We lease autopilot units to flying schools and charter firms. They move between aircraft and get knocked about in stores.
We need an autopilot pitch-trim servo, with its airframe bracket, that drives the aircraft's elevator trim cable.

1. Quantity: 300 a year.
2. Cable: the existing 1.6 mm 7x7 trim cable, rigged to between 150 and 220 N. It may not be cut or spliced.
3. Pull: 191 N as normally set, adjustable up to 281 N, in both directions. At the normal setting the cable moves at 6.5 mm/s or faster.
4. Override: the pilot can overpower the servo by hand at the set pull. Cutting power frees the cable from the drive, even under load, and the drive stays released at up to 4 g in any direction.
5. Supply: 14 V, 11 W when running at the normal pull, behind a 5 A breaker. The aircraft's trim amplifier feeds two wires with either polarity; two more go to the pilot's disconnect switch.
6. Mounting: two rows of three 4.9 mm holes at 52.5 mm pitch. The middle holes are 468 mm apart, and the rows splay 11 degrees each from square.
7. Cable line: square to the bracket's length, 224 mm from one middle hole, and sloping 20 degrees to the mounting face. It passes 56 mm above that face at 14 mm from the centre line. Airframes vary by 1.5 mm either way along the bracket.
8. Room: 155 mm wide, 95 mm in front of the mounting face and 110 mm behind it.
9. Mass: 2.1 kg at most, with bracket.
10. Handling: a 100 N sideways push on the end of the housing does no harm.
11. Service: the cable goes on and off from the front without changing the pull setting. Electrical units are exchanged without soldering.
12. Place: unheated tail, -30 to +55 °C, dusty and damp.
13. Cost: aim for 900 dollars a unit, ex works.

**Design reasoning**

## Gripping a cable that can't be cut

The cable has to be driven by friction. It takes half a turn round a capstan, passes two idlers, and takes another half turn in a second groove. At a cable radius of 17.8 mm, 191 N needs 3.4 N m and 281 N needs 5.0 N m.

With friction at 0.1, a plain groove multiplies tension by only 1.87 over the full turn. At 150 N rigging that moves 2 × 150 × 0.87/2.87 = 91 N, which is too little. A 30-degree vee raises the effective friction to 0.1/sin 15° = 0.39 and the ratio to 11.3, but at 150 N rigging it slips at 251 N, 30 N short of the highest pull. The capstan's vees are therefore 18 degrees: 0.1/sin 9° = 0.64 gives a ratio of 55. They grip to 2 × 150 × 54/56 = 289 N at 150 N rigging and 424 N at 220 N.

The tightest run carries 220 + 281/2 = 361 N, so no idler sees more than 721 N. Its 635 ball bearing has a static rating of 885 N. Keeper pins and a guard stand 0.6 mm off the rims, too close for a 1.6 mm cable to escape.

## Main choices

| Question | Chosen | Also weighed | Why it loses |
|---|---|---|---|
| Place of the drive | Through a window in the bracket | All in front | Drive is 127 mm deep; room is 95 mm |
| Slope of 20 degrees | Two bent straps | Two solid aluminium wedges | About 0.34 kg more, giving 2.17 kg |
| Release | Solenoid holds a pinion in mesh; a spring throws it out | Single-face magnetic friction clutch | Coil must press with 5/(0.35 × 0.0127) = 1,125 N; the solenoid has to hold 69 N |
| Reduction | Four planetary stages and a spur pair | Two worm stages | At 40% each, 6 mN m × 2,196 × 0.16 = 2.1 N m |

## Letting the pilot win

The capstan slips on its shaft on two linings bonded to it, 30 mm outside and 20 mm inside. Springs pressing with 380 N give 2 × 0.35 × 380 × 0.0127 = 3.4 N m. Eight thin arched washers supply this over 1.04 mm, so one flat of the nut changes the torque by about 0.6 N m. The nut is on the front.

## From 9,000 rpm to a crawling cable

The required 6.5 mm/s is 3.5 rpm at the capstan. Each planetary stage gives 1 + 54/12 = 5.5, and the spur pair 60/25 = 2.4: together 2,196 to 1. At 8,800 rpm the cable moves at 7.5 mm/s.

Taking 62% efficiency, the 6 mN m motor could give 8.2 N m, above the clutch's highest 5 N m. All four stages share one ring, and their twelve planets are identical. The cost aim decides this: one broach and one planet drawing serve the whole gearhead.

The capstan shaft runs in two bronze bushes. The two idler legs pull the capstan in opposite directions and cancel, which leaves a net 281 N. But the grooves lie 3 mm apart and overhang the bushes. With up to 721 N in one and 440 N against it in the other, the front bush gets (721 × 25.6 - 440 × 22.6)/12.2 = 698 N, and at most 140 N more from the gear. That is some 0.8 kN, or 11 MPa, at 2 mm/s.

## Letting go under load

The gearmotor hangs on a rocker behind the servo plate. The rocker's pivot lies on the gears' common tangent, 22 mm from the pitch point. Tangential tooth force therefore has no lever on it, and only the separating force acts, always outward. Pivot drag aside, teeth of 25 degrees push out up to a friction of tan 25° = 0.47; at 20 degrees they would stick above 0.36.

At 5 N m the separating force is 97 N, which puts 54 N on the solenoid. The return spring adds 15 N, against 100 N of holding force when fully seated. The plunger stops 0.1 mm short of that, so its maker must confirm 69 N there at 0.4 A. At full stroke the solenoid pulls 24 N against 12 N of spring.

The rocker swings 5.2 degrees, which leaves 0.37 mm between tooth tips. A post in its slot sets both ends. At 4 g, the 0.36 kg rocker assembly and the plunger need about 10.5 N to stay out; the spring gives 12 N.

## A sloping plate over a window

The 89 by 254 mm servo plate lies lengthwise, since the room is 155 mm wide. Its bolt slots allow 2 mm of adjustment each way along the bracket. The channel has 14 mm of web left on each side of the window, and its 15.5 mm flanges stiffen it there.

The strap nearer the cable takes 222 N. If its short leg carried all of that, 222 × 16.5 mm on a 24 by 2.66 mm section gives 130 MPa, against 160 MPa yield. The channel's 2.28 mm sheet would reach 180 MPa.

Steel is out for the channel: it weighs about 0.4 kg in aluminium and would gain 0.8 kg.

The cover keeps most dust off the drive; it isn't sealed. A 3 mm doubler carries a knock on the motor's can into three pillars.

## What each piece is made from

At 300 a year, no piece justifies a casting or pressing die.

| Pieces | Material | Process |
|---|---|---|
| Airframe plate, wedge straps, two small brackets | Aluminium 5052-H32 | Laser, bend; strap and small-bracket bolt holes drilled after bending |
| Cover, doubler, can, cap | Aluminium 5052-H32 | Laser, fold, roll, spin; weld, paint |
| Resistor plate | Aluminium 5052-H32 | Laser, drill, tap |
| Servo plate, rocker | Aluminium 6061-T6 | Laser blank; locating holes in one mill set-up |
| Idler block | Aluminium 6061-T6 | Mill |
| Capstan, bearing housing, gearhead nose, motor adapter | Aluminium 6061-T6 | Turn |
| Capstan shaft | Stainless 420 | Turn, mill flats |
| Guide post, drive pin, idler spacers | Stainless 303 | Turn |
| Idlers; rocker hub | Phenolic; phosphor bronze | Turn |
| Gear, pinion, suns, planets | 42CrMo4 | Hob; all but the large gear hardened |
| Ring gear | 42CrMo4 | Turn, broach |
| Carriers, output shaft | 42CrMo4 | Turn, ream |
| Motor pinion | Brass C360 | Broach bore, hob |
| Pressure and spring washers | Stainless 301 | Laser; springs rolled |
| Wear washer; return spring | Spring steel; stainless 304 | Laser; coil |

Motor, solenoid, bearings, bushes, linings, connectors and fasteners are bought.

## Wires that follow the swing

The motor's leads bow before reaching the rocker, then run under a tie and sleeve. Motor, solenoid and resistor have differently keyed plugs. A rectifier lets the solenoid work with either polarity, and an economiser cuts its current from 4.5 to 0.4 A once seated.

## Building and rigging it

The planetary stages are stacked in the open, and the ring slides over them. The clutch is run in and set on the plate before the rocker and solenoid go on. The drive is lowered through the window, the plate is bolted to the straps, and the cover follows from behind.

To rig the cable, a mechanic removes the guard and both idlers from the front. The clutch nut isn't touched.

## Check against the brief

- **Quantity:** met; no process needs a dedicated forming die.
- **Cable uncut:** open. Nothing is cut, but the route takes 112 + 91 + 96 = 299 mm more cable than a straight run. The buyer has yet to say whether that slack exists; without it, the route must change.
- **Pull:** 191 N met: the cable slips at 289 N when rigged to 150 N. 281 N isn't shown, with only 8 N to spare at that rigging on an assumed friction of 0.1. The 18-degree vees squeeze the cable about two-thirds harder than 30-degree ones, grip too little below a friction of about 0.085 and let it stick above tan 9° = 0.16, so its wear, its grip and how freely it leaves the vees, greased and dry, have to be tested; too little grip calls for more wrap.
- **Speed:** 7.5 mm/s estimated; to be tested.
- **Override and release:** met by calculation; release under load to be tested on every unit.
- **4 g:** met narrowly by calculation; to be tested.
- **Supply:** 14 × (0.35 + 0.4) = 10.5 W by estimate, close to the limit; to be tested. Pull-in takes 4.9 A, but about 5.8 A as the motor starts; the breaker's trip curve has to allow that for 0.25 s, or the pull-in current must come down; the breaker is to be tested.
- **Mounting and cable line:** met: middle holes 468 mm apart, cable 223.8 mm from one and, in its two grooves, 54.0 and 57.2 mm above the face, either side of 56. The 2 mm adjustment each way covers the 1.5 mm.
- **Room:** met at 136.5 mm wide, 84 mm in front and 94 mm behind.
- **Mass:** the design figure is 1.6 kg; piece estimates add up to 1.83 kg. Met either way, to be weighed.
- **100 N push:** to be tested, because welding softens the doubler and the push also bends the pillars at their M4 studs. Unless the tightened shoulders carry it, 33 N × 35 mm puts some 380 MPa on each aluminium stud; their clamping must be worked out first, or stronger pillars fitted.
- **Service:** met for the cable, and for motor, solenoid and resistor if they are stocked with their leads and plugs. The resistor is soldered to two standoffs; if these were screwed into the servo plate, it would have to be unsoldered. They stand on a small plate of their own, which two screws hold to the servo plate from the front, so that resistor, leads and plug are exchanged with it as one unit. This takes 3 mm of the room in front.
- **Temperature, dust and damp:** to be tested.
- **Cost:** not costed yet; all pieces and labour must be priced against the 900 dollars before release. Bent sheet, bronze bushes and repeated gearhead pieces serve it.

Still open: 0.1 mm of lining wear costs a tenth of the slip torque, so returned units need resetting. How often has to be measured, and agreed with the buyer. The front shaft bush is heavily loaded and needs a wear test.

design.py (build123d, millimetres) builds the pieces and their assembly, and ends with product, the parts list, where each made piece names the folder of its shop programs. Its other words: bodies: what moves as one, the first standing still; joins: how the copies of a body hold; joints: a tree, each at 0 in the pose drawn; stops: copies that meet at the end of a range; loops: pins that close a linkage; couples: gears, screws, belts and cables; springs: their two ends; cables: drawn only; order: each copy with the way it comes from, and how far; show: about six seconds of the product at work; stands: false if it is held, hung or bolted down; mounted: what a wall, door or bench holds; along: threaded on before the wire is fixed; planet: wheels on a carrier; part_of: the larger machine; in_place: wound, tied or threaded where it sits; yearly: how many are made in a year; spec: the ratings, loads, sizes and flows of such a product; drives: what moves each axis; tools: tool points with their payload. Part 1 of 3:

FILE: design.py
"""Autopilot pitch-trim servo on its airframe bracket.

A gearmotor on a rocker is pulled into mesh by a solenoid, and turns the capstan through a slip clutch.
Places on the servo plate: x across from its middle, y from the near end, z out of the capstan face.
"""
from math import acos, asin, atan2, cos, degrees, dist, pi, radians, sin, tan

from build123d import *


def polar(radius, angle, about=(0, 0)):
    return about[0] + radius * cos(radians(angle)), about[1] + radius * sin(radians(angle))


# ---- Fits and stock
LEAD_IN = 0.3
RUNNING = 0.04  # left round a shaft that turns in a bush
CLOSURE = 0.03  # the most that a bush's bore closes as it is pressed in; it comes off the shaft as well
SLIP = 0.04  # off a pilot
PIN_PRESS, PRESS, BUSH_PRESS = 0.02, 0.03, 0.04  # up to 3, up to 5, and up to 13 across
END_PLAY = 0.1  # between turned faces
FLOAT = 0.4  # where sheet or drilled holes are in the stack
SHEET_T, SHEET_R = 2.28, 3
CLEAR = {2: 2.2, 2.5: 2.7, 3: 3.4, 4: 4.5}  # screw size: clearance hole
CSK_D = 6.72  # ISO 10642 M3
M3_WASHER_D, M3_WASHER_BORE, M3_WASHER_T = 7, 3.2, 0.5  # ISO 7089

# ---- Aircraft hardware, #10-32: AN3 bolts, AN960 washers, AN364 and AN365 nuts
AN3_D, AN3_PITCH, AN3_AF, AN3_HEAD, AN3_THREAD, AN3_HOLE = 4.83, 0.794, 9.5, 3.2, 10.3, 5.1
PLATE_BOLT_L, BASE_BOLT_L = 16.7, 11.9
WASHER_D, WASHER_T, THIN_WASHER_T = 11.1, 1.6, 0.8
NUT_H, THIN_NUT_H = 6.35, 4.8
BOLT_PITCH = 69

# ---- Airframe plate: a channel with a window and a skew tab at each end
LEAN = 60
CHANNEL_W, FLANGE_H = 136.5, 15.5
TAB_W, TAB_L, SKEW = 125, 25.5, 11
CHANNEL_START, CHANNEL_L = -40, 488  # on its centre line
RELIEF_R = 2.5
TAB_HOLE_D, TAB_HOLE_PITCH, TAB_HOLE_INSET = 4.9, 52.5, 10
WINDOW_W, WINDOW_START, WINDOW_L, WINDOW_R = 108, 90, 115, 2.5

# ---- Wedge straps
TILT = 20
STRAP_W, STRAP_BASE, LONG_LEG, STRAP_RETURN = 24, 89, 51.5, 23.5
STRAP_T, STRAP_R = 2.66, 2.7
SHORT_LEG = LONG_LEG - STRAP_BASE * tan(radians(TILT))
STRAP_X = -36.5  # long leg from the middle of the channel
PLATE_FROM_CORNER = 49.5  # middle of the servo plate from the top of the long leg

# ---- Servo plate
PLATE_W, PLATE_L, PLATE_T, PLATE_CORNER = 89, 254, 3.42, 4
STRAP_YS = (0, PLATE_L - STRAP_W)
BOLT_SPOTS = [(side * BOLT_PITCH / 2, y + STRAP_W / 2) for y in STRAP_YS for side in (-1, 1)]
BOLT_SLOT_L = 9  # lines the capstan up with the trim cable
SPARE_HOLES, SPARE_HOLE_D = [(-24, 94), (10.5, 94), (35, 94), (35, 54)], 3.5
LABEL_D, LABEL_T, LABEL_Y = 20.5, 0.1, 13.5
LINE_X = -3.5  # centre line of capstan, block and idlers
CAPSTAN_AT = (LINE_X, 176)

# ---- Idler block and idlers
BLOCK_W, BLOCK_L, BLOCK_H, BLOCK_Y = 70, 60, 13, 107
NOTCH_R = 21  # clears the capstan
BLOCK_SCREWS = [(LINE_X + side * x, y) for x, y in ((26, 115), (9, 129)) for side in (-1, 1)]
BLOCK_SCREW_L, BLOCK_CBORE_D, BLOCK_CBORE_DEPTH = 20, 8, 4.3
IDLER_PITCH, IDLER_Y = 48, 143
IDLER_SPOTS = [(LINE_X + side * IDLER_PITCH / 2, IDLER_Y) for side in (-1, 1)]
DOWEL_SPOTS, DOWEL_D, DOWEL_L = [(x, y - 10) for x, y in IDLER_SPOTS], 3, 12
IDLER_D, IDLER_W, IDLER_ROOT_D, IDLER_GROOVE_R, IDLER_FLANK, IDLER_EDGE_R = 35, 7, 27.5, 1.5, 15, 0.6
BEARING_BORE, BEARING_D, BEARING_W, BEARING_INNER_D, IDLER_LIP_D = 5, 19, 6, 8.5, 16  # 635
BEARING_INSET = (IDLER_W - BEARING_W) / 2  # the balls lie in the plane of the groove; a washer fills the recess under the bolt's head
SPACER_D, SPACER_BORE, SPACER_L, IDLER_STEP = 8, 5.1, 2.5, 1.6  # each idler faces its own groove
SPACER_SEAT_D = 8.5
SPACER_ZS = (BLOCK_H, BLOCK_H - IDLER_STEP)
IDLER_BOLT_L = 16
KEEPER_D, KEEPER_GAP, KEEPER_L, KEEPER_TOP, KEEPER_SLIT = 2.4, 0.6, 16, 23, 0.5  # an idler lifts out between its pins to take the cable
KEEPER_SPOTS = [(x, y + side * (IDLER_D / 2 + KEEPER_GAP + KEEPER_D / 2)) for side in (-1, 1) for x, y in IDLER_SPOTS]

# ---- Capstan bearing, in the notch of the block
BUSH_BORE, BUSH_D, BUSH_L, BUSH_FLANGE_D, BUSH_FLANGE_T = 9.525, 12.7, 7.94, 15.9, 1.2  # sintered bronze, 3/8 x 1/2 x 5/16
HOUSING_D, HOUSING_FRONT, HOUSING_BACK, HOUSING_FLANGE_D, HOUSING_FLANGE_T = 18, 8.5, 9.2, 33, 3
HOUSING_SCREW_R, HOUSING_SCREW_ANGLES, HOUSING_SCREW_L = 12.5, (30, 150, 270), 6

# ---- Capstan and slip clutch
JOURNAL_D = BUSH_BORE - CLOSURE - RUNNING
SHAFT_Z = HOUSING_FRONT + BUSH_FLANGE_T + END_PLAY / 2
DISC_D, DISC_BORE, DISC_T, SHAFT_FLANGE_T = 30, 20, 1, 2.45  # linings, bonded to the capstan, and the flange that one slips on
DISC_SPIGOT_D, DISC_SPIGOT_L = DISC_BORE - FLOAT, 0.4  # centres the rear lining
CAPSTAN_Z = SHAFT_Z + SHAFT_FLANGE_T + DISC_T
CAPSTAN_D, CAPSTAN_H, CUP_D, CUP_DEPTH = 38, 10.6, 30.6, 1.7
CABLE_D, CABLE_R, GROOVE_HEIGHTS = 1.6, 17.8, (3, 6)  # 1/16 inch 7x7 cable
GROOVE_ANGLE, GROOVE_ROOT_R = 18, 16.5  # the cable wedges between the flanks, 0.5 clear of the root
PRESSURE_Z, PRESSURE_T = CAPSTAN_Z + CAPSTAN_H - CUP_DEPTH + DISC_T, 1.52
JOURNAL_TOP = PRESSURE_Z + PRESSURE_T  # under the arch of the springs, which leaves the nut 1.8 of travel
FLATS_AF, FLATS_L, FLATS_PLAY, KEYED_BORE = 8, 2.3, 0.2, 9.7  # key the pressure washer
# The arched leaves give 380 N over 1.04 mm, at 720 MPa: 3.4 N m at a friction of 0.35. The highest setting takes 0.5 mm more, at 1060 MPa
ARCH_D, ARCH_BORE, ARCH_T, ARCH_R, ARCH_COUNT, ARCH_FREE = 26.5, 8.2, 0.38, 44, 8, 18  # rolled 18 degrees further than they sit
ARCH_RISE = ARCH_R * (1 - cos(ARCH_D / 2 / ARCH_R))
STUD_D, STUD_PITCH, STUD_TIP, STUD_PLAIN = 7.94, 1.058, 42, 2.6  # 5/16-24 UNF; it centres the leaves and their washer
STUD_WASHER_Z, STUD_WASHER_D, STUD_WASHER_BORE = JOURNAL_TOP + ARCH_RISE + ARCH_COUNT * ARCH_T, 14.3, 8.3
CLUTCH_NUT_AF, CLUTCH_NUT_H, CROWN_D, CROWN_H, CROWN_SLOT, CLUTCH_NUT_TURN = 12.7, 5.2, 11, 2.4, 1.6, -20
POST_D, POST_BORE, POST_SCREW_L, GUARD_L = 6, 3.2, 25, 20  # a plain M3 spacer, screwed on from the front
GUARD_AT = polar(CAPSTAN_D / 2 + KEEPER_GAP + POST_D / 2, 90, CAPSTAN_AT)  # keeps the cable in its grooves, and comes off to rig it

# ---- Final spur pair, behind the plate
PRESSURE_ANGLE = 25  # steep flanks push out of mesh even when dry, and narrow tips find their way in
MODULE, GEAR_TEETH, PINION_TEETH, BACKLASH = 0.8, 60, 25, 0.05
MESH_ANGLE = -48  # from the capstan to the motor, through a tooth of the gear
MOTOR_AT = polar(MODULE * (GEAR_TEETH + PINION_TEETH) / 2, MESH_ANGLE, CAPSTAN_AT)
GEAR_W, GEAR_BORE, GEAR_HUB_D, GEAR_HUB_L, GEAR_PIN_D = 6, 9.5, 16, 6, 3
GEAR_HOLE_D, GEAR_HOLE_R, GEAR_HOLES = 10, 15, 6
GEAR_Z = -HOUSING_BACK - BUSH_FLANGE_T - FLOAT - GEAR_W
SHAFT_END = GEAR_Z - GEAR_HUB_L
PINION_W, PINION_BORE, PINION_HUB_D, PINION_HUB_L, PINION_PIN_D, PINION_ROOT_R = 7, 6.32, 12, 5.5, 2, 0.6
PINION_Z = GEAR_Z - (PINION_W - GEAR_W) / 2

# ---- Rocker: its pivot lies on the gears' common tangent
PIVOT_AT = polar(22, MESH_ANGLE - 90, polar(MODULE * GEAR_TEETH / 2, MESH_ANGLE, CAPSTAN_AT))
SWING = 5.2
ROCKER_FRONT, ROCKER_T = -18.5, 6
ROCKER_BACK = ROCKER_FRONT - ROCKER_T
PIVOT_D, PIVOT_SHOULDER_D, PIVOT_L, PIVOT_THREAD_D, PIVOT_THREAD_L = 8, 7.97, 25, 6, 11  # ISO 7379 shoulder screw, f9: 7.95 to 7.99
HUB_D, HUB_SPIGOT_D, HUB_BORE = 12, 11, 8.02
HUB_RELIEF_D, HUB_RELIEF_PAST = 8.2, 1  # the bore is relieved inside the press fit, which so can't close it on the screw
HUB_FRONT, HUB_BACK = -ROCKER_FRONT - PLATE_T - FLOAT / 2, PIVOT_L + ROCKER_FRONT - FLOAT / 2
GUIDE_R, GUIDE_ANGLE = 44, 38
GUIDE_AT = polar(GUIDE_R, GUIDE_ANGLE, PIVOT_AT)
GUIDE_D, GUIDE_NECK_D, GUIDE_BORE, GUIDE_SLOT_W, GUIDE_SCREW_L = 10, 5, 3.1, 5.4, 25
GUIDE_BODY_L, GUIDE_NECK_L = HUB_FRONT, ROCKER_T + FLOAT
DRIVE_PIN_AT = (18, 183)
DRIVE_PIN_D, DRIVE_PIN_L, DRIVE_BODY_D, DRIVE_BODY_L, DRIVE_SPIGOT_D = 4, 7, 7, 11, 5

# ---- Gearhead: four planetary stages in one ring, 915 to 1, packed with 2 g of MIL-PRF-23827 grease
FINE_MODULE, FINE_ANGLE, SUN_TEETH, PLANET_TEETH, RING_TEETH, SHIFT, FINE_BACKLASH = 0.4, 20, 12, 21, 54, 0.3, 0.03
STAGES, STAGE_RATIO = 4, 1 + RING_TEETH / SUN_TEETH
THIRDS = (0, 120, 240)
ORBIT_R = FINE_MODULE * (SUN_TEETH + PLANET_TEETH) / 2
PLANET_W, PLANET_PIN_D, PLANET_PIN_L, PLANET_BORE = 4, 3, 6, 3.03
CARRIER_D, CARRIER_T, SUN_SHANK_D = 20.2, 2.5, 3.5
STAGE_PITCH = PLANET_W + CARRIER_T + 2 * END_PLAY
GEARHEAD_D, RING_BORE, RING_LEAD_IN, SPIGOT_L, WEAR_T = 31.5, 20.8, 0.9, 2, 0.3
FIRST_STAGE_Z = SPIGOT_L + WEAR_T + END_PLAY  # from the ring's rear face
RING_L = FIRST_STAGE_Z + STAGES * STAGE_PITCH + BUSH_FLANGE_T + SPIGOT_L
NOSE_L, NOSE_PILOT_D, NOSE_PILOT_L, ADAPTER_L = 3, 16, 5.5, 5
RING_Z = ROCKER_BACK - NOSE_L - RING_L
TIE_D, TIE_R, TIE_L = 2.5, 13.5, 45
RING_PIN_D, RING_PIN_HOLE, RING_PIN_DEPTH, RING_PIN_ANGLE = 2, 2.1, 4, 180  # clock the ring, and take its reaction torque
FRONT_PIN_L, REAR_PIN_L = 12, 8
OUTPUT_D, OUTPUT_BUSH_D, OUTPUT_BUSH_L, OUTPUT_FLANGE_D = 6.35, 9.525, 12.7, 11.9  # sintered bronze, 1/4 x 3/8 x 1/2
OUTPUT_Z = RING_Z + FIRST_STAGE_Z + STAGES * STAGE_PITCH - CARRIER_T - END_PLAY
OUTPUT_L = PINION_Z + PINION_W + PINION_HUB_L - OUTPUT_Z
MOTOR_D, MOTOR_L, MOTOR_BOSS_D, MOTOR_BOSS_L, MOTOR_SHAFT_D = 26, 54, 8, 2, 2.38
MOTOR_FLAT, MOTOR_FLAT_L, BOND_GAP = 1, 5, 0.02  # from the axis; the flat drives the first sun, which is a slip fit
MOTOR_SCREW_R, MOTOR_SCREW_L, MOTOR_CBORE_D, MOTOR_CBORE_DEPTH = 7.3, 6, 4.2, 3.4
MOTOR_TAB_R, MOTOR_TAB_L, LEAD_ANGLE = 8, 4, 17  # the leads lie on the side that the swing leaves free
ARMATURE_D, ARMATURE_FROM, ARMATURE_TO, COMMUTATOR_D, COMMUTATOR_TO = 16, -6, -40, 7, -49
MOTOR_Z = RING_Z - ADAPTER_L

# ---- Solenoid and its return spring
SOLENOID_AT = (1, 182, -39)  # middle of its front face; it pulls toward -x
SOLENOID_L, SOLENOID_W, SOLENOID_H, SOLENOID_WALL = 36, 32, 27, 3
SOLENOID_SCREWS, SOLENOID_SCREW_L = [(-8, 7), (-28, -7)], 6  # x and z from that face
SOLENOID_TABS, SOLENOID_TAB_L = [(-5, -4), (-5, 4)], 4
PLUNGER_D, PLUNGER_INSIDE, TANG_T, TANG_SLOT = 12.7, 20, 4, 4.4
PULL_IN, HOLD = 24, 100  # N; the teeth push back with 37 at the set torque and 54 at the highest, the spring with 12 to 15
SEAT_GAP, SETTING = 0.1, 1  # the bracket slides this far each way in the plate, to set the gap
PIN_REACH = DRIVE_PIN_AT[0] - SOLENOID_AT[0]
STROKE = PIVOT_AT[0] + polar(dist(DRIVE_PIN_AT, PIVOT_AT), degrees(atan2(DRIVE_PIN_AT[1] - PIVOT_AT[1], DRIVE_PIN_AT[0] - PIVOT_AT[0])) - SWING)[0] - DRIVE_PIN_AT[0]
SPRING_D, SPRING_WIRE, SPRING_COILS, SPRING_FITTED, SPRING_FREE = 15.4, 1, 4, 8.5, 28.5
CLIP_GROOVE_D, CLIP_D, CLIP_T = 10, 20, 1.2
MOUNT_T, MOUNT_R, MOUNT_FOOT_W, MOUNT_FOOT_L, MOUNT_NECK_H = 3.04, 4, 18, 28, 15.5
MOUNT_OFFSET = 3  # neck and foot lie this far beyond the solenoid's back, clear of the gear
MOUNT_H = -SOLENOID_AT[2] + SOLENOID_H / 2 - PLATE_T
MOUNT_AT = (SOLENOID_AT[0] - SOLENOID_L - MOUNT_OFFSET, SOLENOID_AT[1] + SOLENOID_W / 2 + MOUNT_T)
MOUNT_NUTS, CLINCH_HOLE, MOUNT_SCREW_L = [(MOUNT_FOOT_W / 2, y) for y in (-13, -22)], 4.2, 8
MOUNT_SCREWS = [(MOUNT_AT[0] + x, MOUNT_AT[1] + y) for x, y in MOUNT_NUTS]
MOUNT_DOWEL_PITCH, MOUNT_DOWEL_L = 14, 6  # the end of the foot slides along two dowels, which keep the plunger in line
MOUNT_DOWELS = [(MOUNT_AT[0] + (MOUNT_FOOT_W + side * MOUNT_DOWEL_PITCH) / 2, MOUNT_AT[1] - MOUNT_FOOT_L - DOWEL_D / 2) for side in (-1, 1)]

# ---- Cover and drive can
COVER_T, COVER_R, COVER_GAP = 0.91, 1.2, 0.24
COVER_W, COVER_Y = 87, 121
COVER_L, COVER_RELIEF = 82, 1
PILLAR_D, PILLAR_AF, PILLAR_L, PILLAR_STUD, PILLAR_THREAD, COVER_SCREW_L = 4, 7, 70, 10, 8, 10  # hexagon M4 standoffs carry the floor
PILLAR_SPOTS = [(-22, 127), (26.5, 127), (18.5, 197)]
BLOCK_PILLARS, REAR_PILLAR = PILLAR_SPOTS[:2], PILLAR_SPOTS[2]  # two screw into the idler block, the third takes a lock nut
PILLAR_TAP_DEPTH, PILLAR_DRILL_D, PILLAR_DRILL_DEPTH = 8.4, 3.3, 10.5
COVER_Z = -PLATE_T - PILLAR_L - COVER_T
COVER_H = PILLAR_L + COVER_T - FLOAT
STEP_Z, STEP_W, STEP_ANGLE, WALL_LEAN = 30.5, 5, 60, 6
LAP_Z, LAP_NARROW, LAP_WIDE = 32.5, 3.5, 13
DOUBLER_T, DOUBLER_LOBE_R, DOUBLER_RIM = 3.04, 6, 4.5  # takes a knock on the can into the pillars
CAN_AT, CAN_D, CAN_T, CAN_END, CAN_SEAM, CAN_SEAM_ANGLE = (19, 149.5), 35.7, 0.76, -127.2, 1, -128  # the seam in degrees
CAN_HOLE_D = CAN_D + 0.1
CAP_H, CAP_R = 5, 3
CAN_L = COVER_Z + COVER_T - CAN_END - CAP_H

# ---- Rate resistor
RESISTOR_PLATE_W, RESISTOR_PLATE_T, RESISTOR_PLATE_CORNER, RESISTOR_SCREW_L = 20, 3.04, 2, 6  # comes off from the front with resistor, leads and plug
RESISTOR_AT, RESISTOR_D, RESISTOR_L, RESISTOR_BORE = (-34.5, 217, 23 + RESISTOR_PLATE_T), 13, 20, 3.5  # its live bands lie 15 clear of the trim cable
BAND_D, BAND_W, BAND_PITCH, LUG_T = 14, 3, 16, 1
STANDOFF_AF, STANDOFF_H, STANDOFF_PITCH, TURRET_D, TURRET_H, STANDOFF_STUD = 6.35, 8, 12, 4, 4, 3
STANDOFF_SPOTS = [(RESISTOR_AT[0] + side * STANDOFF_PITCH / 2, RESISTOR_AT[1]) for side in (-1, 1)]
RESISTOR_SCREWS = [(x, y - STANDOFF_PITCH) for x, y in STANDOFF_SPOTS]  # a screwdriver passes beside the resistor

# ---- Wiring
WIRE_D = 1.3  # 22 AWG
SLEEVE_T, SLEEVE_FROM, SLEEVE_L = 0.3, 7, 45  # from the motor's face; it holds the leads to the motor, 1.7 clear of the can
LEAD_TIE_Z, LEAD_TIE_W, LEAD_TIE_T, LEAD_TIE_HEAD = -52, 2.5, 1, 4  # holds them to the gearhead
GROMMET_BORE, GROMMET_HOLE, GROMMET_D, GROMMET_LIP, GROMMET_SLIT = 3.8, 6.35, 8.7, 1.5, 0.2
HARNESS_X, HARNESS_DEPTH = 36, 4.5
SLACK_AT = (39, 168, -36)  # the bow of the motor's leads, which takes up the swing
CLAMP_Y, CLAMP_W, CLAMP_BORE, CLAMP_D, CLAMP_REACH, CLAMP_T, CLAMP_SCREW_L = 191, 7, 3, 6, 7, 2, 5  # squeezes the four wires, 3.1 across
CLAMP_SCREW = (HARNESS_X - CLAMP_REACH, CLAMP_Y)
SOCKET_AT, SOCKET_D, SOCKET_FLAT, SOCKET_PLAY, SOCKET_PIN, SOCKET_BODY, SOCKET_BACK = (-38, 217, -20), 12, 5.5, 0.1, 1.8, 7, 11
BOOT_FROM, BOOT_TO, BOOT_BORE, BOOT_T = 4.5, 16, 7.4, 0.8  # covers the solder cups
EAR_T, EAR_R, EAR_W, EAR_L, EAR_H, EAR_SCREW_L = 1.52, 1.6, 24, 46, 26, 8  # one U carries the receptacle and the three sockets
EAR_NUTS = [(19, side * 7) for side in (-1, 1)]
EAR_SCREWS = [(SOCKET_AT[0] + x, SOCKET_AT[1] + y) for x, y in EAR_NUTS]
SOCKET_DEPTH = -SOCKET_AT[2] - PLATE_T

# ---- Keyed two-way connectors of 3 mm pitch, for the motor, the solenoid and the resistor
WAY_PITCH, SHELL_W, SHELL_T, SHELL_WALL, SHELL_FRONT, SHELL_TAIL, SHELL_FLANGE = 3, 7.4, 5.4, 0.8, 9, 7, 1
PLUG_IN, PLUG_OUT, PLUG_KEY = 7, 5, 0.8
LATCH_W, LATCH_T, LATCH_BARB, LATCH_Z = 3, 0.6, 0.5, 5.5
LEG_SOCKET_Y, BASE_SOCKET_X = 5.5, 28  # on the bracket
LEAD_SOCKETS = {  # the plug comes from +z, and its latch lies on +y
    "Motor": Plane((EAR_L, LEG_SOCKET_Y, -SOCKET_DEPTH), (0, -1, 0), (1, 0, 0)),
    "Solenoid": Plane((EAR_L, -LEG_SOCKET_Y, -SOCKET_DEPTH), (0, -1, 0), (1, 0, 0)),
    "Resistor": Plane((BASE_SOCKET_X, 0, 0)),
}
LEAD_KEYS = {"Motor": -2, "Solenoid": 2, "Resistor": 0}  # where the key lies, so that no plug fits another socket
PLATE_WINDOW = SHELL_W + 3 * SHELL_FLANGE, SHELL_T + 3 * SHELL_FLANGE  # the resistor's socket stands through the plate

ON_BASE = (Align.CENTER, Align.CENTER, Align.MIN)
UNDER = (Align.CENTER, Align.CENTER, Align.MAX)


# ---------------------------------------------------------------- Sketches that several pieces share


def half_section(*corners, plane=Plane.XZ):
    """What is revolved into a turned piece: corners (radius, height), with a chamfer as a third number."""
    with BuildSketch(plane) as section:
        with BuildLine():
            Polyline([c[:2] for c in corners], close=True)
        make_face()
        for corner in corners:
            if len(corner) > 2:
                chamfer(vertices().sort_by_distance((*corner[:2], 0))[0], corner[2])
    return section.sketch


def bent_section(corners, thickness, radius, plane):
    """Bent sheet seen on edge. One face runs through the corners; the metal lies to the left of it."""
    points = [Vector(c) for c in corners]
    ways = [(b - a).normalized() for a, b in zip(points, points[1:])]
    lefts = [Vector(-w.Y, w.X) for w in ways]
    mitres = [lefts[0], *((a + b) / (1 + a.dot(b)) for a, b in zip(lefts, lefts[1:])), lefts[-1]]
    far = [p + m * thickness for p, m in zip(points, mitres)]
    with BuildSketch(plane) as section:
        with BuildLine():
            Polyline(points + far[::-1], close=True)
        make_face()
        for k in range(1, len(points) - 1):
            outer, inner = (points[k], far[k]) if ways[k - 1].cross(ways[k]).Z > 0 else (far[k], points[k])
            fillet(vertices().sort_by_distance(inner)[0], radius)
            fillet(vertices().sort_by_distance(outer)[0], radius + thickness)
    return section.sketch


def flank(module, teeth, angle, shift, backlash, root, tip):
    """Radius and angle from a tooth's middle, at the foot, the middle and the tip of its involute."""
    pressure = radians(angle)
    base = module * teeth / 2 * cos(pressure)
    at_base = (pi / 2 + 2 * shift * tan(pressure) - backlash / module) / teeth + tan(pressure) - pressure
    foot = max(base, root)
    return [(r, degrees(at_base - tan(acos(base / r)) + acos(base / r))) for r in (foot, (foot + tip) / 2, tip)]


def gear_outline(module, teeth, angle, shift=0.0, backlash=0.0, root=None, tip=None):
    """Involute teeth, the first one on +x."""
    root = root or module * (teeth / 2 + shift - 1.25)
    tip = tip or module * (teeth / 2 + shift + 1)
    side, pitch = flank(module, teeth, angle, shift, backlash, root, tip), 360 / teeth
    foot, foot_angle = side[0]
    with BuildSketch() as outline:
        with BuildLine():
            for turn in (k * pitch for k in range(teeth)):
                for way in (-1, 1):
                    ThreePointArc([polar(r, turn + way * a) for r, a in side])
                    if foot > root:
                        Line(polar(root, turn + way * foot_angle), polar(foot, turn + way * foot_angle))
                ThreePointArc([polar(tip, turn + way * side[2][1]) for way in (-1, 0, 1)])
                ThreePointArc([polar(root, turn + a) for a in (foot_angle, pitch / 2, pitch - foot_angle)])
        make_face()
    return outline.sketch


def lobed_outline(lobes):
    """Straight tangents round circles (centre, radius), anticlockwise; a negative radius is a hollow."""
    pairs = list(zip(lobes, lobes[1:] + lobes[:1]))
    normals = [degrees(atan2(b[1] - a[1], b[0] - a[0]) - acos((ra - rb) / dist(a, b))) for (a, ra), (b, rb) in pairs]
    with BuildSketch() as outline:
        with BuildLine():
            for k, ((a, ra), (b, rb)) in enumerate(pairs):
                wrap = (normals[k] - normals[k - 1]) % 360 - (360 if ra < 0 else 0)
                ThreePointArc([polar(ra, normals[k - 1] + wrap * part, a) for part in (0, 0.5, 1)])
                Line(polar(ra, normals[k], a), polar(rb, normals[k], b))
        make_face()
    return outline.sketch


def hexagon(across_flats, height, z=0.0):
    """A chamfered hexagon, for bolt heads and nuts."""
    corner = across_flats / 2 / cos(radians(30))
    drop = (corner - across_flats / 2) * tan(radians(30)) * 1.5
    with BuildPart() as head:
        with BuildSketch(Plane.XY.offset(z)):
            RegularPolygon(corner, 6)
        extrude(amount=height)
        cone = half_section((0, z), (corner + 0.1, z), (corner + 0.1, z + height - drop), (across_flats / 2 - 0.1, z + height), (0, z + height))
        revolve(cone, Axis.Z, mode=Mode.INTERSECT)
    return head.part


def tube(outside, bore, length):
    """A plain washer, disc or sleeve, standing on z = 0."""
    with BuildPart() as ring:
        with BuildSketch():
            Circle(outside / 2)
            Circle(bore / 2, mode=Mode.SUBTRACT)
        extrude(amount=length)
    return ring.part


# ---------------------------------------------------------------- Bracket

CHANNEL_SECTION = [(CHANNEL_W / 2, -FLANGE_H), (CHANNEL_W / 2, 0), (-CHANNEL_W / 2, 0), (-CHANNEL_W / 2, -FLANGE_H)]
CHANNEL_MIDDLE = CHANNEL_START + CHANNEL_L / 2
BASE_BOLT_XS = [STRAP_BASE / 2 + side * BOLT_PITCH / 2 for side in (-1, 1)]
BASE_BOLT_SPOTS = [(STRAP_X + x, y + STRAP_W / 2) for y in STRAP_YS for x in BASE_BOLT_XS]


def channel_end(x, end, inset=0.0):
    """The y of the near (-1) or far (1) skew edge at x, or of a line that far inside it."""
    return CHANNEL_MIDDLE + end * (CHANNEL_L / 2 + x * tan(radians(SKEW)) - inset)


def channel_plan(width):
    """The channel seen from above, so wide over its flanges, with its window and holes."""
    corners, reliefs = [], []
    for end in (-1, 1):
        flange_x, tab_x = -end * CHANNEL_W / 2, -end * TAB_W / 2
        for side in (-1, 1):
            flange_y = channel_end(side * flange_x, end, TAB_L)
            steps = [(side * tab_x, channel_end(side * tab_x, end)), (side * tab_x, flange_y), (side * -end * width / 2, flange_y)]
            corners += steps[::side]
            reliefs.append(steps[1])
    with BuildSketch() as plan:
        Polygon(*corners, align=None)
        fillet([vertices().sort_by_distance((*p, 0))[0] for p in reliefs], RELIEF_R)
        with Locations((0, WINDOW_START + WINDOW_L / 2)):
            RectangleRounded(WINDOW_W, WINDOW_L, WINDOW_R, mode=Mode.SUBTRACT)
        hole_xs = [k * TAB_HOLE_PITCH * cos(radians(SKEW)) for k in (-1, 0, 1)]
        with Locations([(x, channel_end(x, end, TAB_HOLE_INSET)) for end in (-1, 1) for x in hole_xs]):
            Circle(TAB_HOLE_D / 2, mode=Mode.SUBTRACT)
        with Locations(BASE_BOLT_SPOTS):
            Circle(AN3_HOLE / 2, mode=Mode.SUBTRACT)
    return plan.sketch


def make_airframe_plate():
    with BuildPart() as plate:
        extrude(bent_section(CHANNEL_SECTION, SHEET_T, SHEET_R, Plane.XZ), CHANNEL_L, both=True)
        extrude(channel_plan(CHANNEL_W + SHEET_T), 2 * FLANGE_H, both=True, mode=Mode.INTERSECT)
    return plate.part


STRAP_SECTION = [polar(STRAP_RETURN, -TILT, (0, LONG_LEG)), (0, LONG_LEG), (0, 0), (STRAP_BASE, 0), (STRAP_BASE, SHORT_LEG), polar(-STRAP_RETURN, -TILT, (STRAP_BASE, SHORT_LEG))]
RETURN_HOLES = [polar(PLATE_FROM_CORNER + side * BOLT_PITCH / 2, -TILT, (0, LONG_LEG)) for side in (-1, 1)]


def make_wedge_strap():
    with BuildPart() as strap:
        extrude(bent_section(STRAP_SECTION, STRAP_T, STRAP_R, Plane.XZ), STRAP_W, dir=(0, 1, 0))
        with Locations([Location((x, STRAP_W / 2, STRAP_T)) for x in BASE_BOLT_XS] + [Location((x, STRAP_W / 2, z), (0, TILT, 0)) for x, z in RETURN_HOLES]):
            Hole(AN3_HOLE / 2, STRAP_T + 1)
    return strap.part


# ---------------------------------------------------------------- Servo plate and idlers

HOUSING_SCREWS = [polar(HOUSING_SCREW_R, angle, CAPSTAN_AT) for angle in HOUSING_SCREW_ANGLES]
PLATE_FITS = [(HOUSING_D, [CAPSTAN_AT]), (PIVOT_D, [PIVOT_AT]), (DOWEL_D - PIN_PRESS, DOWEL_SPOTS + MOUNT_DOWELS)]
PLATE_DRILLED = [(SPARE_HOLE_D, SPARE_HOLES), (CLEAR[3], EAR_SCREWS), (CLEAR[4], BLOCK_SCREWS + PILLAR_SPOTS)]
PLATE_TAPPED = [(3, HOUSING_SCREWS + RESISTOR_SCREWS + [GUARD_AT, CLAMP_SCREW, GUIDE_AT])]


def servo_plate_blank():
    with BuildSketch() as blank:
        RectangleRounded(PLATE_W, PLATE_L, PLATE_CORNER, align=(Align.CENTER, Align.MIN))
        with Locations(BOLT_SPOTS):
            SlotOverall(BOLT_SLOT_L, AN3_HOLE, rotation=90, mode=Mode.SUBTRACT)
        with Locations(MOUNT_SCREWS):
            SlotCenterToCenter(2 * SETTING, CLEAR[3], mode=Mode.SUBTRACT)
        with Locations((SOCKET_AT[0] + BASE_SOCKET_X, SOCKET_AT[1])):
            RectangleRounded(*PLATE_WINDOW, SHELL_FLANGE, mode=Mode.SUBTRACT)
    return blank.sketch


def make_servo_plate():
    with BuildPart() as plate:
        extrude(servo_plate_blank(), -PLATE_T)
        for diameter, spots in PLATE_FITS + PLATE_DRILLED + PLATE_TAPPED:
            with Locations(spots):
                Hole(diameter / 2)
        with Locations([CAPSTAN_AT]):
            CounterSinkHole(HOUSING_D / 2, HOUSING_D / 2 + 2 * LEAD_IN, counter_sink_angle=90)
    return plate.part


def make_resistor_plate():
    """Tapped for the standoffs, and drilled for its own screws."""
    with BuildPart() as plate:
        with BuildSketch():
            with Locations((RESISTOR_AT[0], RESISTOR_AT[1] - STANDOFF_PITCH / 2)):
                RectangleRounded(RESISTOR_PLATE_W, RESISTOR_PLATE_W, RESISTOR_PLATE_CORNER)
        extrude(amount=RESISTOR_PLATE_T)
        for diameter, spots in ((3, STANDOFF_SPOTS), (CLEAR[3], RESISTOR_SCREWS)):
            with Locations(spots):
                Hole(diameter / 2)
    return plate.part


def block_outline():
    with BuildSketch() as outline:
        with Locations((LINE_X, BLOCK_Y + BLOCK_L / 2)):
            Rectangle(BLOCK_W, BLOCK_L)
        with Locations([CAPSTAN_AT]):
            Circle(NOTCH_R, mode=Mode.SUBTRACT)
    return outline.sketch


def make_idler_block():
    with BuildPart() as block:
        extrude(block_outline(), BLOCK_H)
        chamfer(faces().sort_by(Axis.Z)[-1].edges(), LEAD_IN)
        top = Plane.XY.offset(BLOCK_H)
        with Locations(top):
            with Locations(BLOCK_SCREWS):
                CounterBoreHole(CLEAR[4] / 2, BLOCK_CBORE_D / 2, BLOCK_CBORE_DEPTH)
            with Locations([IDLER_SPOTS[1]]):
                Hole(SPACER_SEAT_D / 2, IDLER_STEP)
            for diameter, spots in ((BEARING_BORE, IDLER_SPOTS), (PIVOT_THREAD_D, [PIVOT_AT]), (DOWEL_D + PIN_PRESS, DOWEL_SPOTS), (KEEPER_D, KEEPER_SPOTS)):
                with Locations(spots):
                    Hole(diameter / 2)
        with Locations(BLOCK_PILLARS):
            Hole(PILLAR_D / 2, PILLAR_TAP_DEPTH)
            Hole(PILLAR_DRILL_D / 2, PILLAR_DRILL_DEPTH)
    return block.part


def make_idler():
    centre = (IDLER_ROOT_D / 2 + IDLER_GROOVE_R, IDLER_W / 2)
    root = [polar(IDLER_GROOVE_R, angle, centre) for angle in (270 - IDLER_FLANK, 180, 90 + IDLER_FLANK)]
    flare = (IDLER_D / 2 - root[0][0]) * tan(radians(IDLER_FLANK))
    with BuildPart() as idler:
        with BuildSketch(Plane.XZ):
            with BuildLine():
                Polyline(root[2], (IDLER_D / 2, root[2][1] + flare), (IDLER_D / 2, IDLER_W), (BEARING_D / 2 + LEAD_IN, IDLER_W),
                         ((BEARING_D + SLIP) / 2, IDLER_W - LEAD_IN), ((BEARING_D + SLIP) / 2, BEARING_INSET), (IDLER_LIP_D / 2, BEARING_INSET),
                         (IDLER_LIP_D / 2, 0), (IDLER_D / 2, 0), (IDLER_D / 2, root[0][1] - flare), root[0])
                ThreePointArc(root)
            make_face()
            fillet(vertices().group_by(Axis.X)[-1], IDLER_EDGE_R)
        revolve(axis=Axis.Z)
    return idler.part


def make_idler_spacer():
    return tube(SPACER_D, SPACER_BORE, SPACER_L)


# ---------------------------------------------------------------- Capstan and slip clutch


def make_bearing_housing():
    pilot, bore = (HOUSING_D - SLIP) / 2, BUSH_D / 2
    with BuildPart() as housing:
        revolve(half_section((bore, -HOUSING_BACK, LEAD_IN), (pilot, -HOUSING_BACK, LEAD_IN), (pilot, 0), (HOUSING_FLANGE_D / 2, 0, LEAD_IN),
                             (HOUSING_FLANGE_D / 2, HOUSING_FLANGE_T, LEAD_IN), (HOUSING_D / 2, HOUSING_FLANGE_T),
                             (HOUSING_D / 2, HOUSING_FRONT, LEAD_IN), (bore, HOUSING_FRONT, LEAD_IN)), Axis.Z)
        with Locations([polar(HOUSING_SCREW_R, angle) for angle in HOUSING_SCREW_ANGLES]):
            Hole(CLEAR[3] / 2)
    return housing.part


def make_capstan_shaft():
    """Its origin is the underside of the clutch flange."""
    end, shoulder, tip = SHAFT_END - SHAFT_Z, JOURNAL_TOP - SHAFT_Z, STUD_TIP - SHAFT_Z
    with BuildPart() as shaft:
        revolve(half_section((0, end), (JOURNAL_D / 2, end, 2 * LEAD_IN), (JOURNAL_D / 2, 0), (DISC_D / 2, 0, LEAD_IN), (DISC_D / 2, SHAFT_FLANGE_T, LEAD_IN),
                             (JOURNAL_D / 2, SHAFT_FLANGE_T), (JOURNAL_D / 2, shoulder, LEAD_IN / 2), (STUD_D / 2, shoulder),
                             (STUD_D / 2, tip, 0.8 * STUD_PITCH), (0, tip)), Axis.Z)
        with Locations([(0, side * (FLATS_AF + JOURNAL_D) / 2, shoulder) for side in (-1, 1)]):
            Box(JOURNAL_D, JOURNAL_D, FLATS_L, align=UNDER, mode=Mode.SUBTRACT)
        with Locations(Location((0, 0, end + GEAR_HUB_L / 2), (0, 90, 0))):
            Hole(GEAR_PIN_D / 2)
    return shaft.part


def groove_half_width(radius):
    """Of a cable groove of the capstan, whose flanks touch the cable."""
    return CABLE_D / 2 / cos(radians(GROOVE_ANGLE / 2)) + (radius - CABLE_R) * tan(radians(GROOVE_ANGLE / 2))


def make_capstan():
    """Its origin is the face that carries the rear lining."""
    floor = CAPSTAN_H - CUP_DEPTH
    with BuildPart() as capstan:
        revolve(half_section((BUSH_D / 2, -DISC_SPIGOT_L), (DISC_SPIGOT_D / 2, -DISC_SPIGOT_L), (DISC_SPIGOT_D / 2, 0), (CAPSTAN_D / 2, 0, LEAD_IN),
                             (CAPSTAN_D / 2, CAPSTAN_H, LEAD_IN), (CUP_D / 2, CAPSTAN_H, LEAD_IN), (CUP_D / 2, floor), (BUSH_D / 2, floor, LEAD_IN)), Axis.Z)
        root, mouth = GROOVE_ROOT_R, CAPSTAN_D / 2 + LEAD_IN
        for z in GROOVE_HEIGHTS:
            groove = half_section(*[(r, z + side * groove_half_width(r)) for r, side in ((root, -1), (mouth, -1), (mouth, 1), (root, 1))])
            revolve(groove, Axis.Z, mode=Mode.SUBTRACT)
    return capstan.part


def make_pressure_washer():
    """It turns with the flats of the shaft."""
    with BuildPart() as washer:
        with BuildSketch():
            Circle(DISC_D / 2)
            with BuildSketch(mode=Mode.SUBTRACT):
                Circle(KEYED_BORE / 2)
                Rectangle(DISC_D, FLATS_AF + FLATS_PLAY, mode=Mode.INTERSECT)
        extrude(amount=PRESSURE_T)
    return washer.part


def make_spring_washer():
    """Arched about y, as it sits under the nut. The pressure washer and the nut turn as one, so it carries no torque."""
    with BuildPart() as washer:
        with BuildSketch(Plane.XZ):
            with Locations((0, ARCH_RISE - ARCH_R)):
                Circle(ARCH_R + ARCH_T)
                Circle(ARCH_R, mode=Mode.SUBTRACT)
        extrude(amount=ARCH_D, both=True)
        with BuildSketch():
            Ellipse(ARCH_R * sin(ARCH_D / 2 / ARCH_R), ARCH_D / 2)
            Circle(ARCH_BORE / 2, mode=Mode.SUBTRACT)
        extrude(amount=2 * ARCH_RISE, both=True, mode=Mode.INTERSECT)
    return washer.part


def make_capstan_gear():
    with BuildPart() as gear:
        extrude(gear_outline(MODULE, GEAR_TEETH, PRESSURE_ANGLE, backlash=BACKLASH), GEAR_W)
        revolve(half_section((0, 0), (GEAR_HUB_D / 2, 0), (GEAR_HUB_D / 2, -GEAR_HUB_L, LEAD_IN), (0, -GEAR_HUB_L)), Axis.Z)
        with Locations((0, 0, GEAR_W)):
            CounterSinkHole(GEAR_BORE / 2, GEAR_BORE / 2 + LEAD_IN, counter_sink_angle=90)
        with PolarLocations(GEAR_HOLE_R, GEAR_HOLES, 180 / GEAR_HOLES):
            Hole(GEAR_HOLE_D / 2)
        with Locations(Location((0, 0, -GEAR_HUB_L / 2), (0, 90, 0))):
            Hole(GEAR_PIN_D / 2)
    return gear.part


def make_pinion():
    top = PINION_W + PINION_HUB_L
    with BuildPart() as pinion:
        extrude(gear_outline(MODULE, PINION_TEETH, PRESSURE_ANGLE, backlash=BACKLASH), PINION_W)
        revolve(half_section((0, PINION_W), (PINION_HUB_D / 2, PINION_W), (PINION_HUB_D / 2, top, LEAD_IN), (0, top)), Axis.Z)
        fillet(edges().filter_by(lambda edge: edge.is_closed).sort_by(Axis.Z)[0], PINION_ROOT_R)
        with Locations(Rot(180, 0, 0)):
            CounterSinkHole(PINION_BORE / 2, PINION_BORE / 2 + LEAD_IN, counter_sink_angle=90)
        with Locations(Location((0, 0, top - PINION_HUB_L / 2), (0, 90, 0))):
            Hole(PINION_PIN_D / 2)
    return pinion.part


# ---------------------------------------------------------------- Rocker

TIE_SPOTS = [polar(TIE_R, MESH_ANGLE + angle, MOTOR_AT) for angle in THIRDS]
RING_PIN_AT = polar(TIE_R, MESH_ANGLE + RING_PIN_ANGLE, MOTOR_AT)
ROCKER_DRILLED = [(CLEAR[TIE_D], TIE_SPOTS), (RING_PIN_HOLE, [RING_PIN_AT])]
ROCKER_FITS = [(HUB_SPIGOT_D, PIVOT_AT, True), (NOSE_PILOT_D, MOTOR_AT, False), (DRIVE_SPIGOT_D, DRIVE_PIN_AT, False)]  # True: entered from the front


def guide_slot(width):
    """Its ends meet the guide post: one sets the depth of mesh, the other ends the release."""
    short = degrees(asin((GUIDE_SLOT_W - GUIDE_NECK_D) / 2 / GUIDE_R))
    with BuildSketch() as slot:
        with BuildLine(mode=Mode.PRIVATE):
            track = CenterArc(PIVOT_AT, GUIDE_R, GUIDE_ANGLE + short, SWING - 2 * short)
        SlotArc(track, width)
    return slot.sketch


def rocker_outline():
    lobes = [(PIVOT_AT, HUB_D / 2 + 3.5), (MOTOR_AT, GEARHEAD_D / 2 + 1.5), (GUIDE_AT, GUIDE_SLOT_W / 2 + 4.5), (DRIVE_PIN_AT, DRIVE_BODY_D / 2 + 2.5), (CAPSTAN_AT, -GEAR_HUB_D / 2 - 2.5)]
    return lobed_outline(lobes)


def make_rocker():
    with BuildPart() as rocker:
        extrude(rocker_outline(), ROCKER_T, dir=(0, 0, 1))
        extrude(guide_slot(GUIDE_SLOT_W), ROCKER_T, both=True, mode=Mode.SUBTRACT)
        for diameter, spot, from_front in ROCKER_FITS:
            with Locations(Location((*spot, ROCKER_T)) if from_front else Location(spot, (180, 0, 0))):
                CounterSinkHole(diameter / 2, diameter / 2 + LEAD_IN, counter_sink_angle=90)
        for diameter, spots in ROCKER_DRILLED:
            with Locations(spots):
                Hole(diameter / 2, ROCKER_T)
    return rocker.part


def make_rocker_hub():
    spigot = (HUB_SPIGOT_D + BUSH_PRESS) / 2
    with BuildPart() as hub:
        revolve(half_section((HUB_RELIEF_D / 2, -HUB_BACK, LEAD_IN), (spigot, -HUB_BACK, LEAD_IN), (spigot, 0), (HUB_D / 2, 0), (HUB_D / 2, HUB_FRONT),
                             (HUB_BORE / 2, HUB_FRONT), (HUB_BORE / 2, HUB_RELIEF_PAST), (HUB_RELIEF_D / 2, HUB_RELIEF_PAST)), Axis.Z)
    return hub.part


def make_guide_post():
    end = GUIDE_BODY_L + GUIDE_NECK_L
    with BuildPart() as post:
        revolve(half_section((GUIDE_BORE / 2, 0), (GUIDE_D / 2, 0), (GUIDE_D / 2, GUIDE_BODY_L, LEAD_IN), (GUIDE_NECK_D / 2, GUIDE_BODY_L),
                             (GUIDE_NECK_D / 2, end, LEAD_IN), (GUIDE_BORE / 2, end)), Axis.Z)
    return post.part


def make_drive_pin():
    spigot, tip = (DRIVE_SPIGOT_D + PRESS) / 2, DRIVE_BODY_L + DRIVE_PIN_L
    with BuildPart() as pin:
        revolve(half_section((0, -ROCKER_T), (spigot, -ROCKER_T, LEAD_IN), (spigot, 0), (DRIVE_BODY_D / 2, 0), (DRIVE_BODY_D / 2, DRIVE_BODY_L, LEAD_IN),
                             (DRIVE_PIN_D / 2, DRIVE_BODY_L), (DRIVE_PIN_D / 2, tip, 2 * LEAD_IN), (0, tip)), Axis.Z)
    return pin.part


# ---------------------------------------------------------------- Gearhead

RING_ROOT_R = FINE_MODULE * (RING_TEETH / 2 - SHIFT + 1.25)
SPIGOT_D = RING_BORE - SLIP  # centres in the tips of the ring's teeth
RING_PIN_SPOT = polar(TIE_R, RING_PIN_ANGLE)


def make_ring_gear():
    with BuildPart() as ring:
        revolve(half_section((0, 0), (GEARHEAD_D / 2, 0, LEAD_IN), (GEARHEAD_D / 2, RING_L, LEAD_IN), (0, RING_L)), Axis.Z)
        extrude(gear_outline(FINE_MODULE, RING_TEETH, FINE_ANGLE, -SHIFT, -FINE_BACKLASH, RING_BORE / 2, RING_ROOT_R), RING_L, mode=Mode.SUBTRACT)
        with Locations(Pos(Z=RING_L), Rot(180, 0, 0)):
            CounterSinkHole(RING_BORE / 2 - RING_LEAD_IN, RING_BORE / 2 + RING_LEAD_IN, counter_sink_angle=90)
            with Locations(RING_PIN_SPOT):
                Hole(RING_PIN_D / 2, RING_PIN_DEPTH)
        with PolarLocations(TIE_R, len(THIRDS)):
            Hole(CLEAR[TIE_D] / 2, 2 * RING_L)
    return ring.part


def make_gearhead_nose():
    pilot, top = (NOSE_PILOT_D - SLIP) / 2, NOSE_L + NOSE_PILOT_L
    with BuildPart() as nose:
        revolve(half_section((OUTPUT_BUSH_D / 2, -SPIGOT_L, LEAD_IN), (SPIGOT_D / 2, -SPIGOT_L, LEAD_IN), (SPIGOT_D / 2, 0), (GEARHEAD_D / 2, 0, LEAD_IN),
                             (GEARHEAD_D / 2, NOSE_L, LEAD_IN), (pilot, NOSE_L), (pilot, top, LEAD_IN), (OUTPUT_BUSH_D / 2, top)), Axis.Z)
        with PolarLocations(TIE_R, len(THIRDS)):
            Hole(CLEAR[TIE_D] / 2, top)
        with Locations(RING_PIN_SPOT):
            Hole(RING_PIN_HOLE / 2, top)
    return nose.part


MOTOR_SCREWS = [(0, side * MOTOR_SCREW_R) for side in (-1, 1)]


def make_motor_adapter():
    with BuildPart() as adapter:
        revolve(half_section((MOTOR_BOSS_D / 2, -ADAPTER_L, LEAD_IN), (GEARHEAD_D / 2, -ADAPTER_L, LEAD_IN), (GEARHEAD_D / 2, 0, LEAD_IN), (SPIGOT_D / 2, 0),
                             (SPIGOT_D / 2, SPIGOT_L, LEAD_IN), (MOTOR_BOSS_D / 2, SPIGOT_L)), Axis.Z)
        with PolarLocations(TIE_R, len(THIRDS)):
            Hole(TIE_D / 2)
        with Locations(RING_PIN_SPOT):
            Hole(RING_PIN_HOLE / 2)
        with Locations([(x, y, SPIGOT_L) for x, y in MOTOR_SCREWS]):
            CounterBoreHole(CLEAR[2] / 2, MOTOR_CBORE_D / 2, MOTOR_CBORE_DEPTH)
    return adapter.part


def make_wear_washer():
    return tube(RING_BORE - 2 * END_PLAY, MOTOR_BOSS_D - 1, WEAR_T)

def fine_teeth(teeth, shift, lead_in_z):
    """A sun or planet, with its teeth chamfered at the end that goes into mesh first."""
    tip = FINE_MODULE * (teeth / 2 + shift + 1)
    with BuildPart() as gear:
        extrude(gear_outline(FINE_MODULE, teeth, FINE_ANGLE, shift, FINE_BACKLASH), PLANET_W)
        ends = [(tip + LEAD_IN, z, 2 * LEAD_IN) if z == lead_in_z else (tip + LEAD_IN, z) for z in (0, PLANET_W)]
        revolve(half_section((0, 0), *ends, (0, PLANET_W)), Axis.Z, mode=Mode.INTERSECT)
    return gear.part


def motor_pinion_bore():
    with BuildSketch() as bore:
        Circle((MOTOR_SHAFT_D + BOND_GAP) / 2)
        with Locations((MOTOR_FLAT + BOND_GAP / 2, 0)):
            Rectangle(MOTOR_SHAFT_D, 2 * MOTOR_SHAFT_D, align=(Align.MIN, Align.CENTER), mode=Mode.SUBTRACT)
    return bore.sketch


def make_motor_pinion():
    with BuildPart() as pinion:
        add(fine_teeth(SUN_TEETH, SHIFT, PLANET_W))
        extrude(motor_pinion_bore(), PLANET_W, mode=Mode.SUBTRACT)
    return pinion.part


def make_sun():
    shank = (SUN_SHANK_D + PRESS) / 2
    with BuildPart() as sun:
        add(fine_teeth(SUN_TEETH, SHIFT, PLANET_W))
        revolve(half_section((0, 0), (shank, 0), (shank, -CARRIER_T, LEAD_IN), (0, -CARRIER_T)), Axis.Z)
    return sun.part


def make_planet():
    with BuildPart() as planet:
        add(fine_teeth(PLANET_TEETH, -SHIFT, 0))
        with Locations((0, 0, PLANET_W)):
            CounterSinkHole(PLANET_BORE / 2, PLANET_BORE / 2 + LEAD_IN, counter_sink_angle=90)
    return planet.part


def make_carrier():
    with BuildPart() as carrier:
        revolve(half_section((SUN_SHANK_D / 2, 0), (CARRIER_D / 2, 0), (CARRIER_D / 2, CARRIER_T, LEAD_IN), (SUN_SHANK_D / 2, CARRIER_T, LEAD_IN)), Axis.Z)
        with PolarLocations(ORBIT_R, len(THIRDS)):
            Hole((PLANET_PIN_D - PIN_PRESS) / 2)
    return carrier.part


def make_output_shaft():
    """The last carrier and the gearhead's shaft in one."""
    journal = (OUTPUT_D - CLOSURE - RUNNING) / 2
    with BuildPart() as shaft:
        revolve(half_section((0, 0), (CARRIER_D / 2, 0), (CARRIER_D / 2, CARRIER_T, LEAD_IN), (journal, CARRIER_T), (journal, OUTPUT_L, LEAD_IN), (0, OUTPUT_L)), Axis.Z)
        with PolarLocations(ORBIT_R, len(THIRDS)):
            Hole((PLANET_PIN_D - PIN_PRESS) / 2, CARRIER_T)
        with Locations(Location((0, 0, OUTPUT_L - PINION_HUB_L / 2), (0, 90, 0))):
            Hole(PINION_PIN_D / 2)
    return shaft.part


# ---------------------------------------------------------------- Brackets behind the plate

MOUNT_SECTION = [(0, -MOUNT_H), (0, 0), (-MOUNT_FOOT_L, 0)]
MOUNT_HOLES = [(MOUNT_OFFSET + SOLENOID_L + x, SOLENOID_AT[2] + PLATE_T + z) for x, z in SOLENOID_SCREWS]
MOUNT_WEB = [(0, -MOUNT_NECK_H), (MOUNT_OFFSET, -MOUNT_H), (MOUNT_OFFSET + SOLENOID_L, -MOUNT_H), (MOUNT_OFFSET + SOLENOID_L, -MOUNT_NECK_H)]
EAR_SECTION = [(EAR_L, -EAR_H), (EAR_L, 0), (0, 0), (0, -EAR_H)]
SHELL_HOLE = SHELL_W + 2 * SOCKET_PLAY, SHELL_T + 2 * SOCKET_PLAY


def make_solenoid_bracket():
    """Its web is narrow beside the gear and widens behind it."""
    with BuildPart() as bracket:
        extrude(bent_section([(0, -MOUNT_NECK_H), *MOUNT_SECTION[1:]], MOUNT_T, MOUNT_R, Plane.YZ), MOUNT_FOOT_W, dir=(1, 0, 0))
        with BuildSketch(Plane.XZ):
            Polygon(*MOUNT_WEB, align=None)
        extrude(amount=MOUNT_T, dir=(0, -1, 0))
        with Locations(MOUNT_NUTS):
            Hole(CLINCH_HOLE / 2, MOUNT_T)
        with Locations([Location((x, 0, z), (-90, 0, 0)) for x, z in MOUNT_HOLES]):
            CounterSinkHole(CLEAR[3] / 2, CSK_D / 2, MOUNT_T, counter_sink_angle=90)
    return bracket.part


def socket_hole(play):
    """The D-shaped panel hole of a 12 mm circular receptacle."""
    with BuildSketch() as hole:
        Circle(SOCKET_D / 2 + play)
        with Locations((0, SOCKET_FLAT + play)):
            Rectangle(SOCKET_D, SOCKET_D, align=(Align.CENTER, Align.MIN), mode=Mode.SUBTRACT)
    return hole.sketch


def make_receptacle_bracket():
    """Its origin is on the plate, in the face that carries the receptacle."""
    with BuildPart() as bracket:
        extrude(bent_section(EAR_SECTION, EAR_T, EAR_R, Plane.XZ), EAR_W / 2, both=True)
        with Locations(EAR_NUTS):
            Hole(CLINCH_HOLE / 2, EAR_T)
        with BuildSketch(Plane.YZ):
            with Locations((0, -SOCKET_DEPTH)):
                add(socket_hole(SOCKET_PLAY))
        extrude(amount=EAR_T, mode=Mode.SUBTRACT)
        with Locations([plane.location for plane in LEAD_SOCKETS.values()]):
            Box(*SHELL_HOLE, EAR_T, align=UNDER, mode=Mode.SUBTRACT)
    return bracket.part


# ---------------------------------------------------------------- Cover

COVER_BEND = COVER_R + COVER_T
STEP_FOOT = (-COVER_W / 2 + STEP_W, STEP_Z - STEP_W / tan(radians(STEP_ANGLE)))
FLOOR_LEFT = STEP_FOOT[0] + STEP_FOOT[1] * tan(radians(WALL_LEAN))
COVER_SECTION = [(-COVER_W / 2, COVER_H), (-COVER_W / 2, STEP_Z), STEP_FOOT, (FLOOR_LEFT, 0), (COVER_W / 2, 0), (COVER_W / 2, COVER_H)]
END_SECTION = [(0, COVER_H), (0, 0), (COVER_L, 0), (COVER_L, COVER_H)]
FLOOR_XS = (FLOOR_LEFT + COVER_BEND, COVER_W / 2 - COVER_BEND)  # between the corner reliefs
SIDE_INSET = COVER_T + COVER_GAP
FLOOR_CAN, *FLOOR_PILLARS = [(x, y - COVER_Y) for x, y in (CAN_AT, *PILLAR_SPOTS)]
FLOOR_HOLES = [(CAN_HOLE_D, [FLOOR_CAN]), (CLEAR[4], FLOOR_PILLARS)]


def end_wall(front):
    """The flat part of the front or back wall, in x and z. The front one makes room for the lap, the back one for the grommet."""
    lap = COVER_BEND if front else 0
    foot = (FLOOR_LEFT - COVER_BEND * tan(radians(WALL_LEAN)), COVER_BEND)
    with BuildSketch() as wall:
        Polygon((COVER_W / 2, COVER_BEND), (COVER_W / 2, COVER_H), (lap - COVER_W / 2, COVER_H),
                (lap - COVER_W / 2, STEP_Z - lap / tan(radians(STEP_ANGLE))), STEP_FOOT, foot, align=None)
        if not front:
            with Locations((HARNESS_X, COVER_H + FLOAT)):
                SlotCenterToCenter(2 * HARNESS_DEPTH, GROMMET_HOLE, rotation=90, mode=Mode.SUBTRACT)
    return wall.sketch


def make_cover():
    """Folded from one blank; it comes off through the window of the airframe plate. Its origin is under the front edge of the floor."""
    with BuildPart() as cover:
        extrude(bent_section(COVER_SECTION, COVER_T, COVER_R, Plane.XZ.offset(-SIDE_INSET)), COVER_L - 2 * SIDE_INSET, dir=(0, 1, 0))
        with Locations((0, 0, 0), (0, COVER_L, 0)):
            Box(2 * COVER_W, 2 * COVER_BEND, 2 * (COVER_BEND + COVER_RELIEF), mode=Mode.SUBTRACT)
        floor_bends = [(0, 2 * COVER_BEND), *END_SECTION[1:3], (COVER_L, 2 * COVER_BEND)]
        extrude(bent_section(floor_bends, COVER_T, COVER_R, Plane.YZ.offset(FLOOR_XS[0])), FLOOR_XS[1] - FLOOR_XS[0], dir=(1, 0, 0))
        extrude(Plane.XZ * end_wall(True), COVER_T, dir=(0, 1, 0))
        extrude(Plane.XZ.offset(-COVER_L) * end_wall(False), COVER_T, dir=(0, -1, 0))
        lap_y = SIDE_INSET - COVER_BEND
        lap = [(-COVER_W / 2, COVER_BEND), (-COVER_W / 2, lap_y), (LAP_WIDE - COVER_W / 2, lap_y)]
        extrude(bent_section(lap, COVER_T, COVER_R, Plane.XY.offset(LAP_Z)), COVER_H - LAP_Z, dir=(0, 0, 1))
        with BuildSketch(Plane.XZ):
            Polygon((LAP_NARROW - COVER_W / 2, LAP_Z), (LAP_WIDE - COVER_W / 2, LAP_Z), (LAP_WIDE - COVER_W / 2, COVER_H), align=None)
        extrude(amount=COVER_BEND, dir=(0, -1, 0), mode=Mode.SUBTRACT)
        for diameter, spots in FLOOR_HOLES:
            with Locations(spots):
                Hole(diameter / 2, COVER_T)
    return cover.part
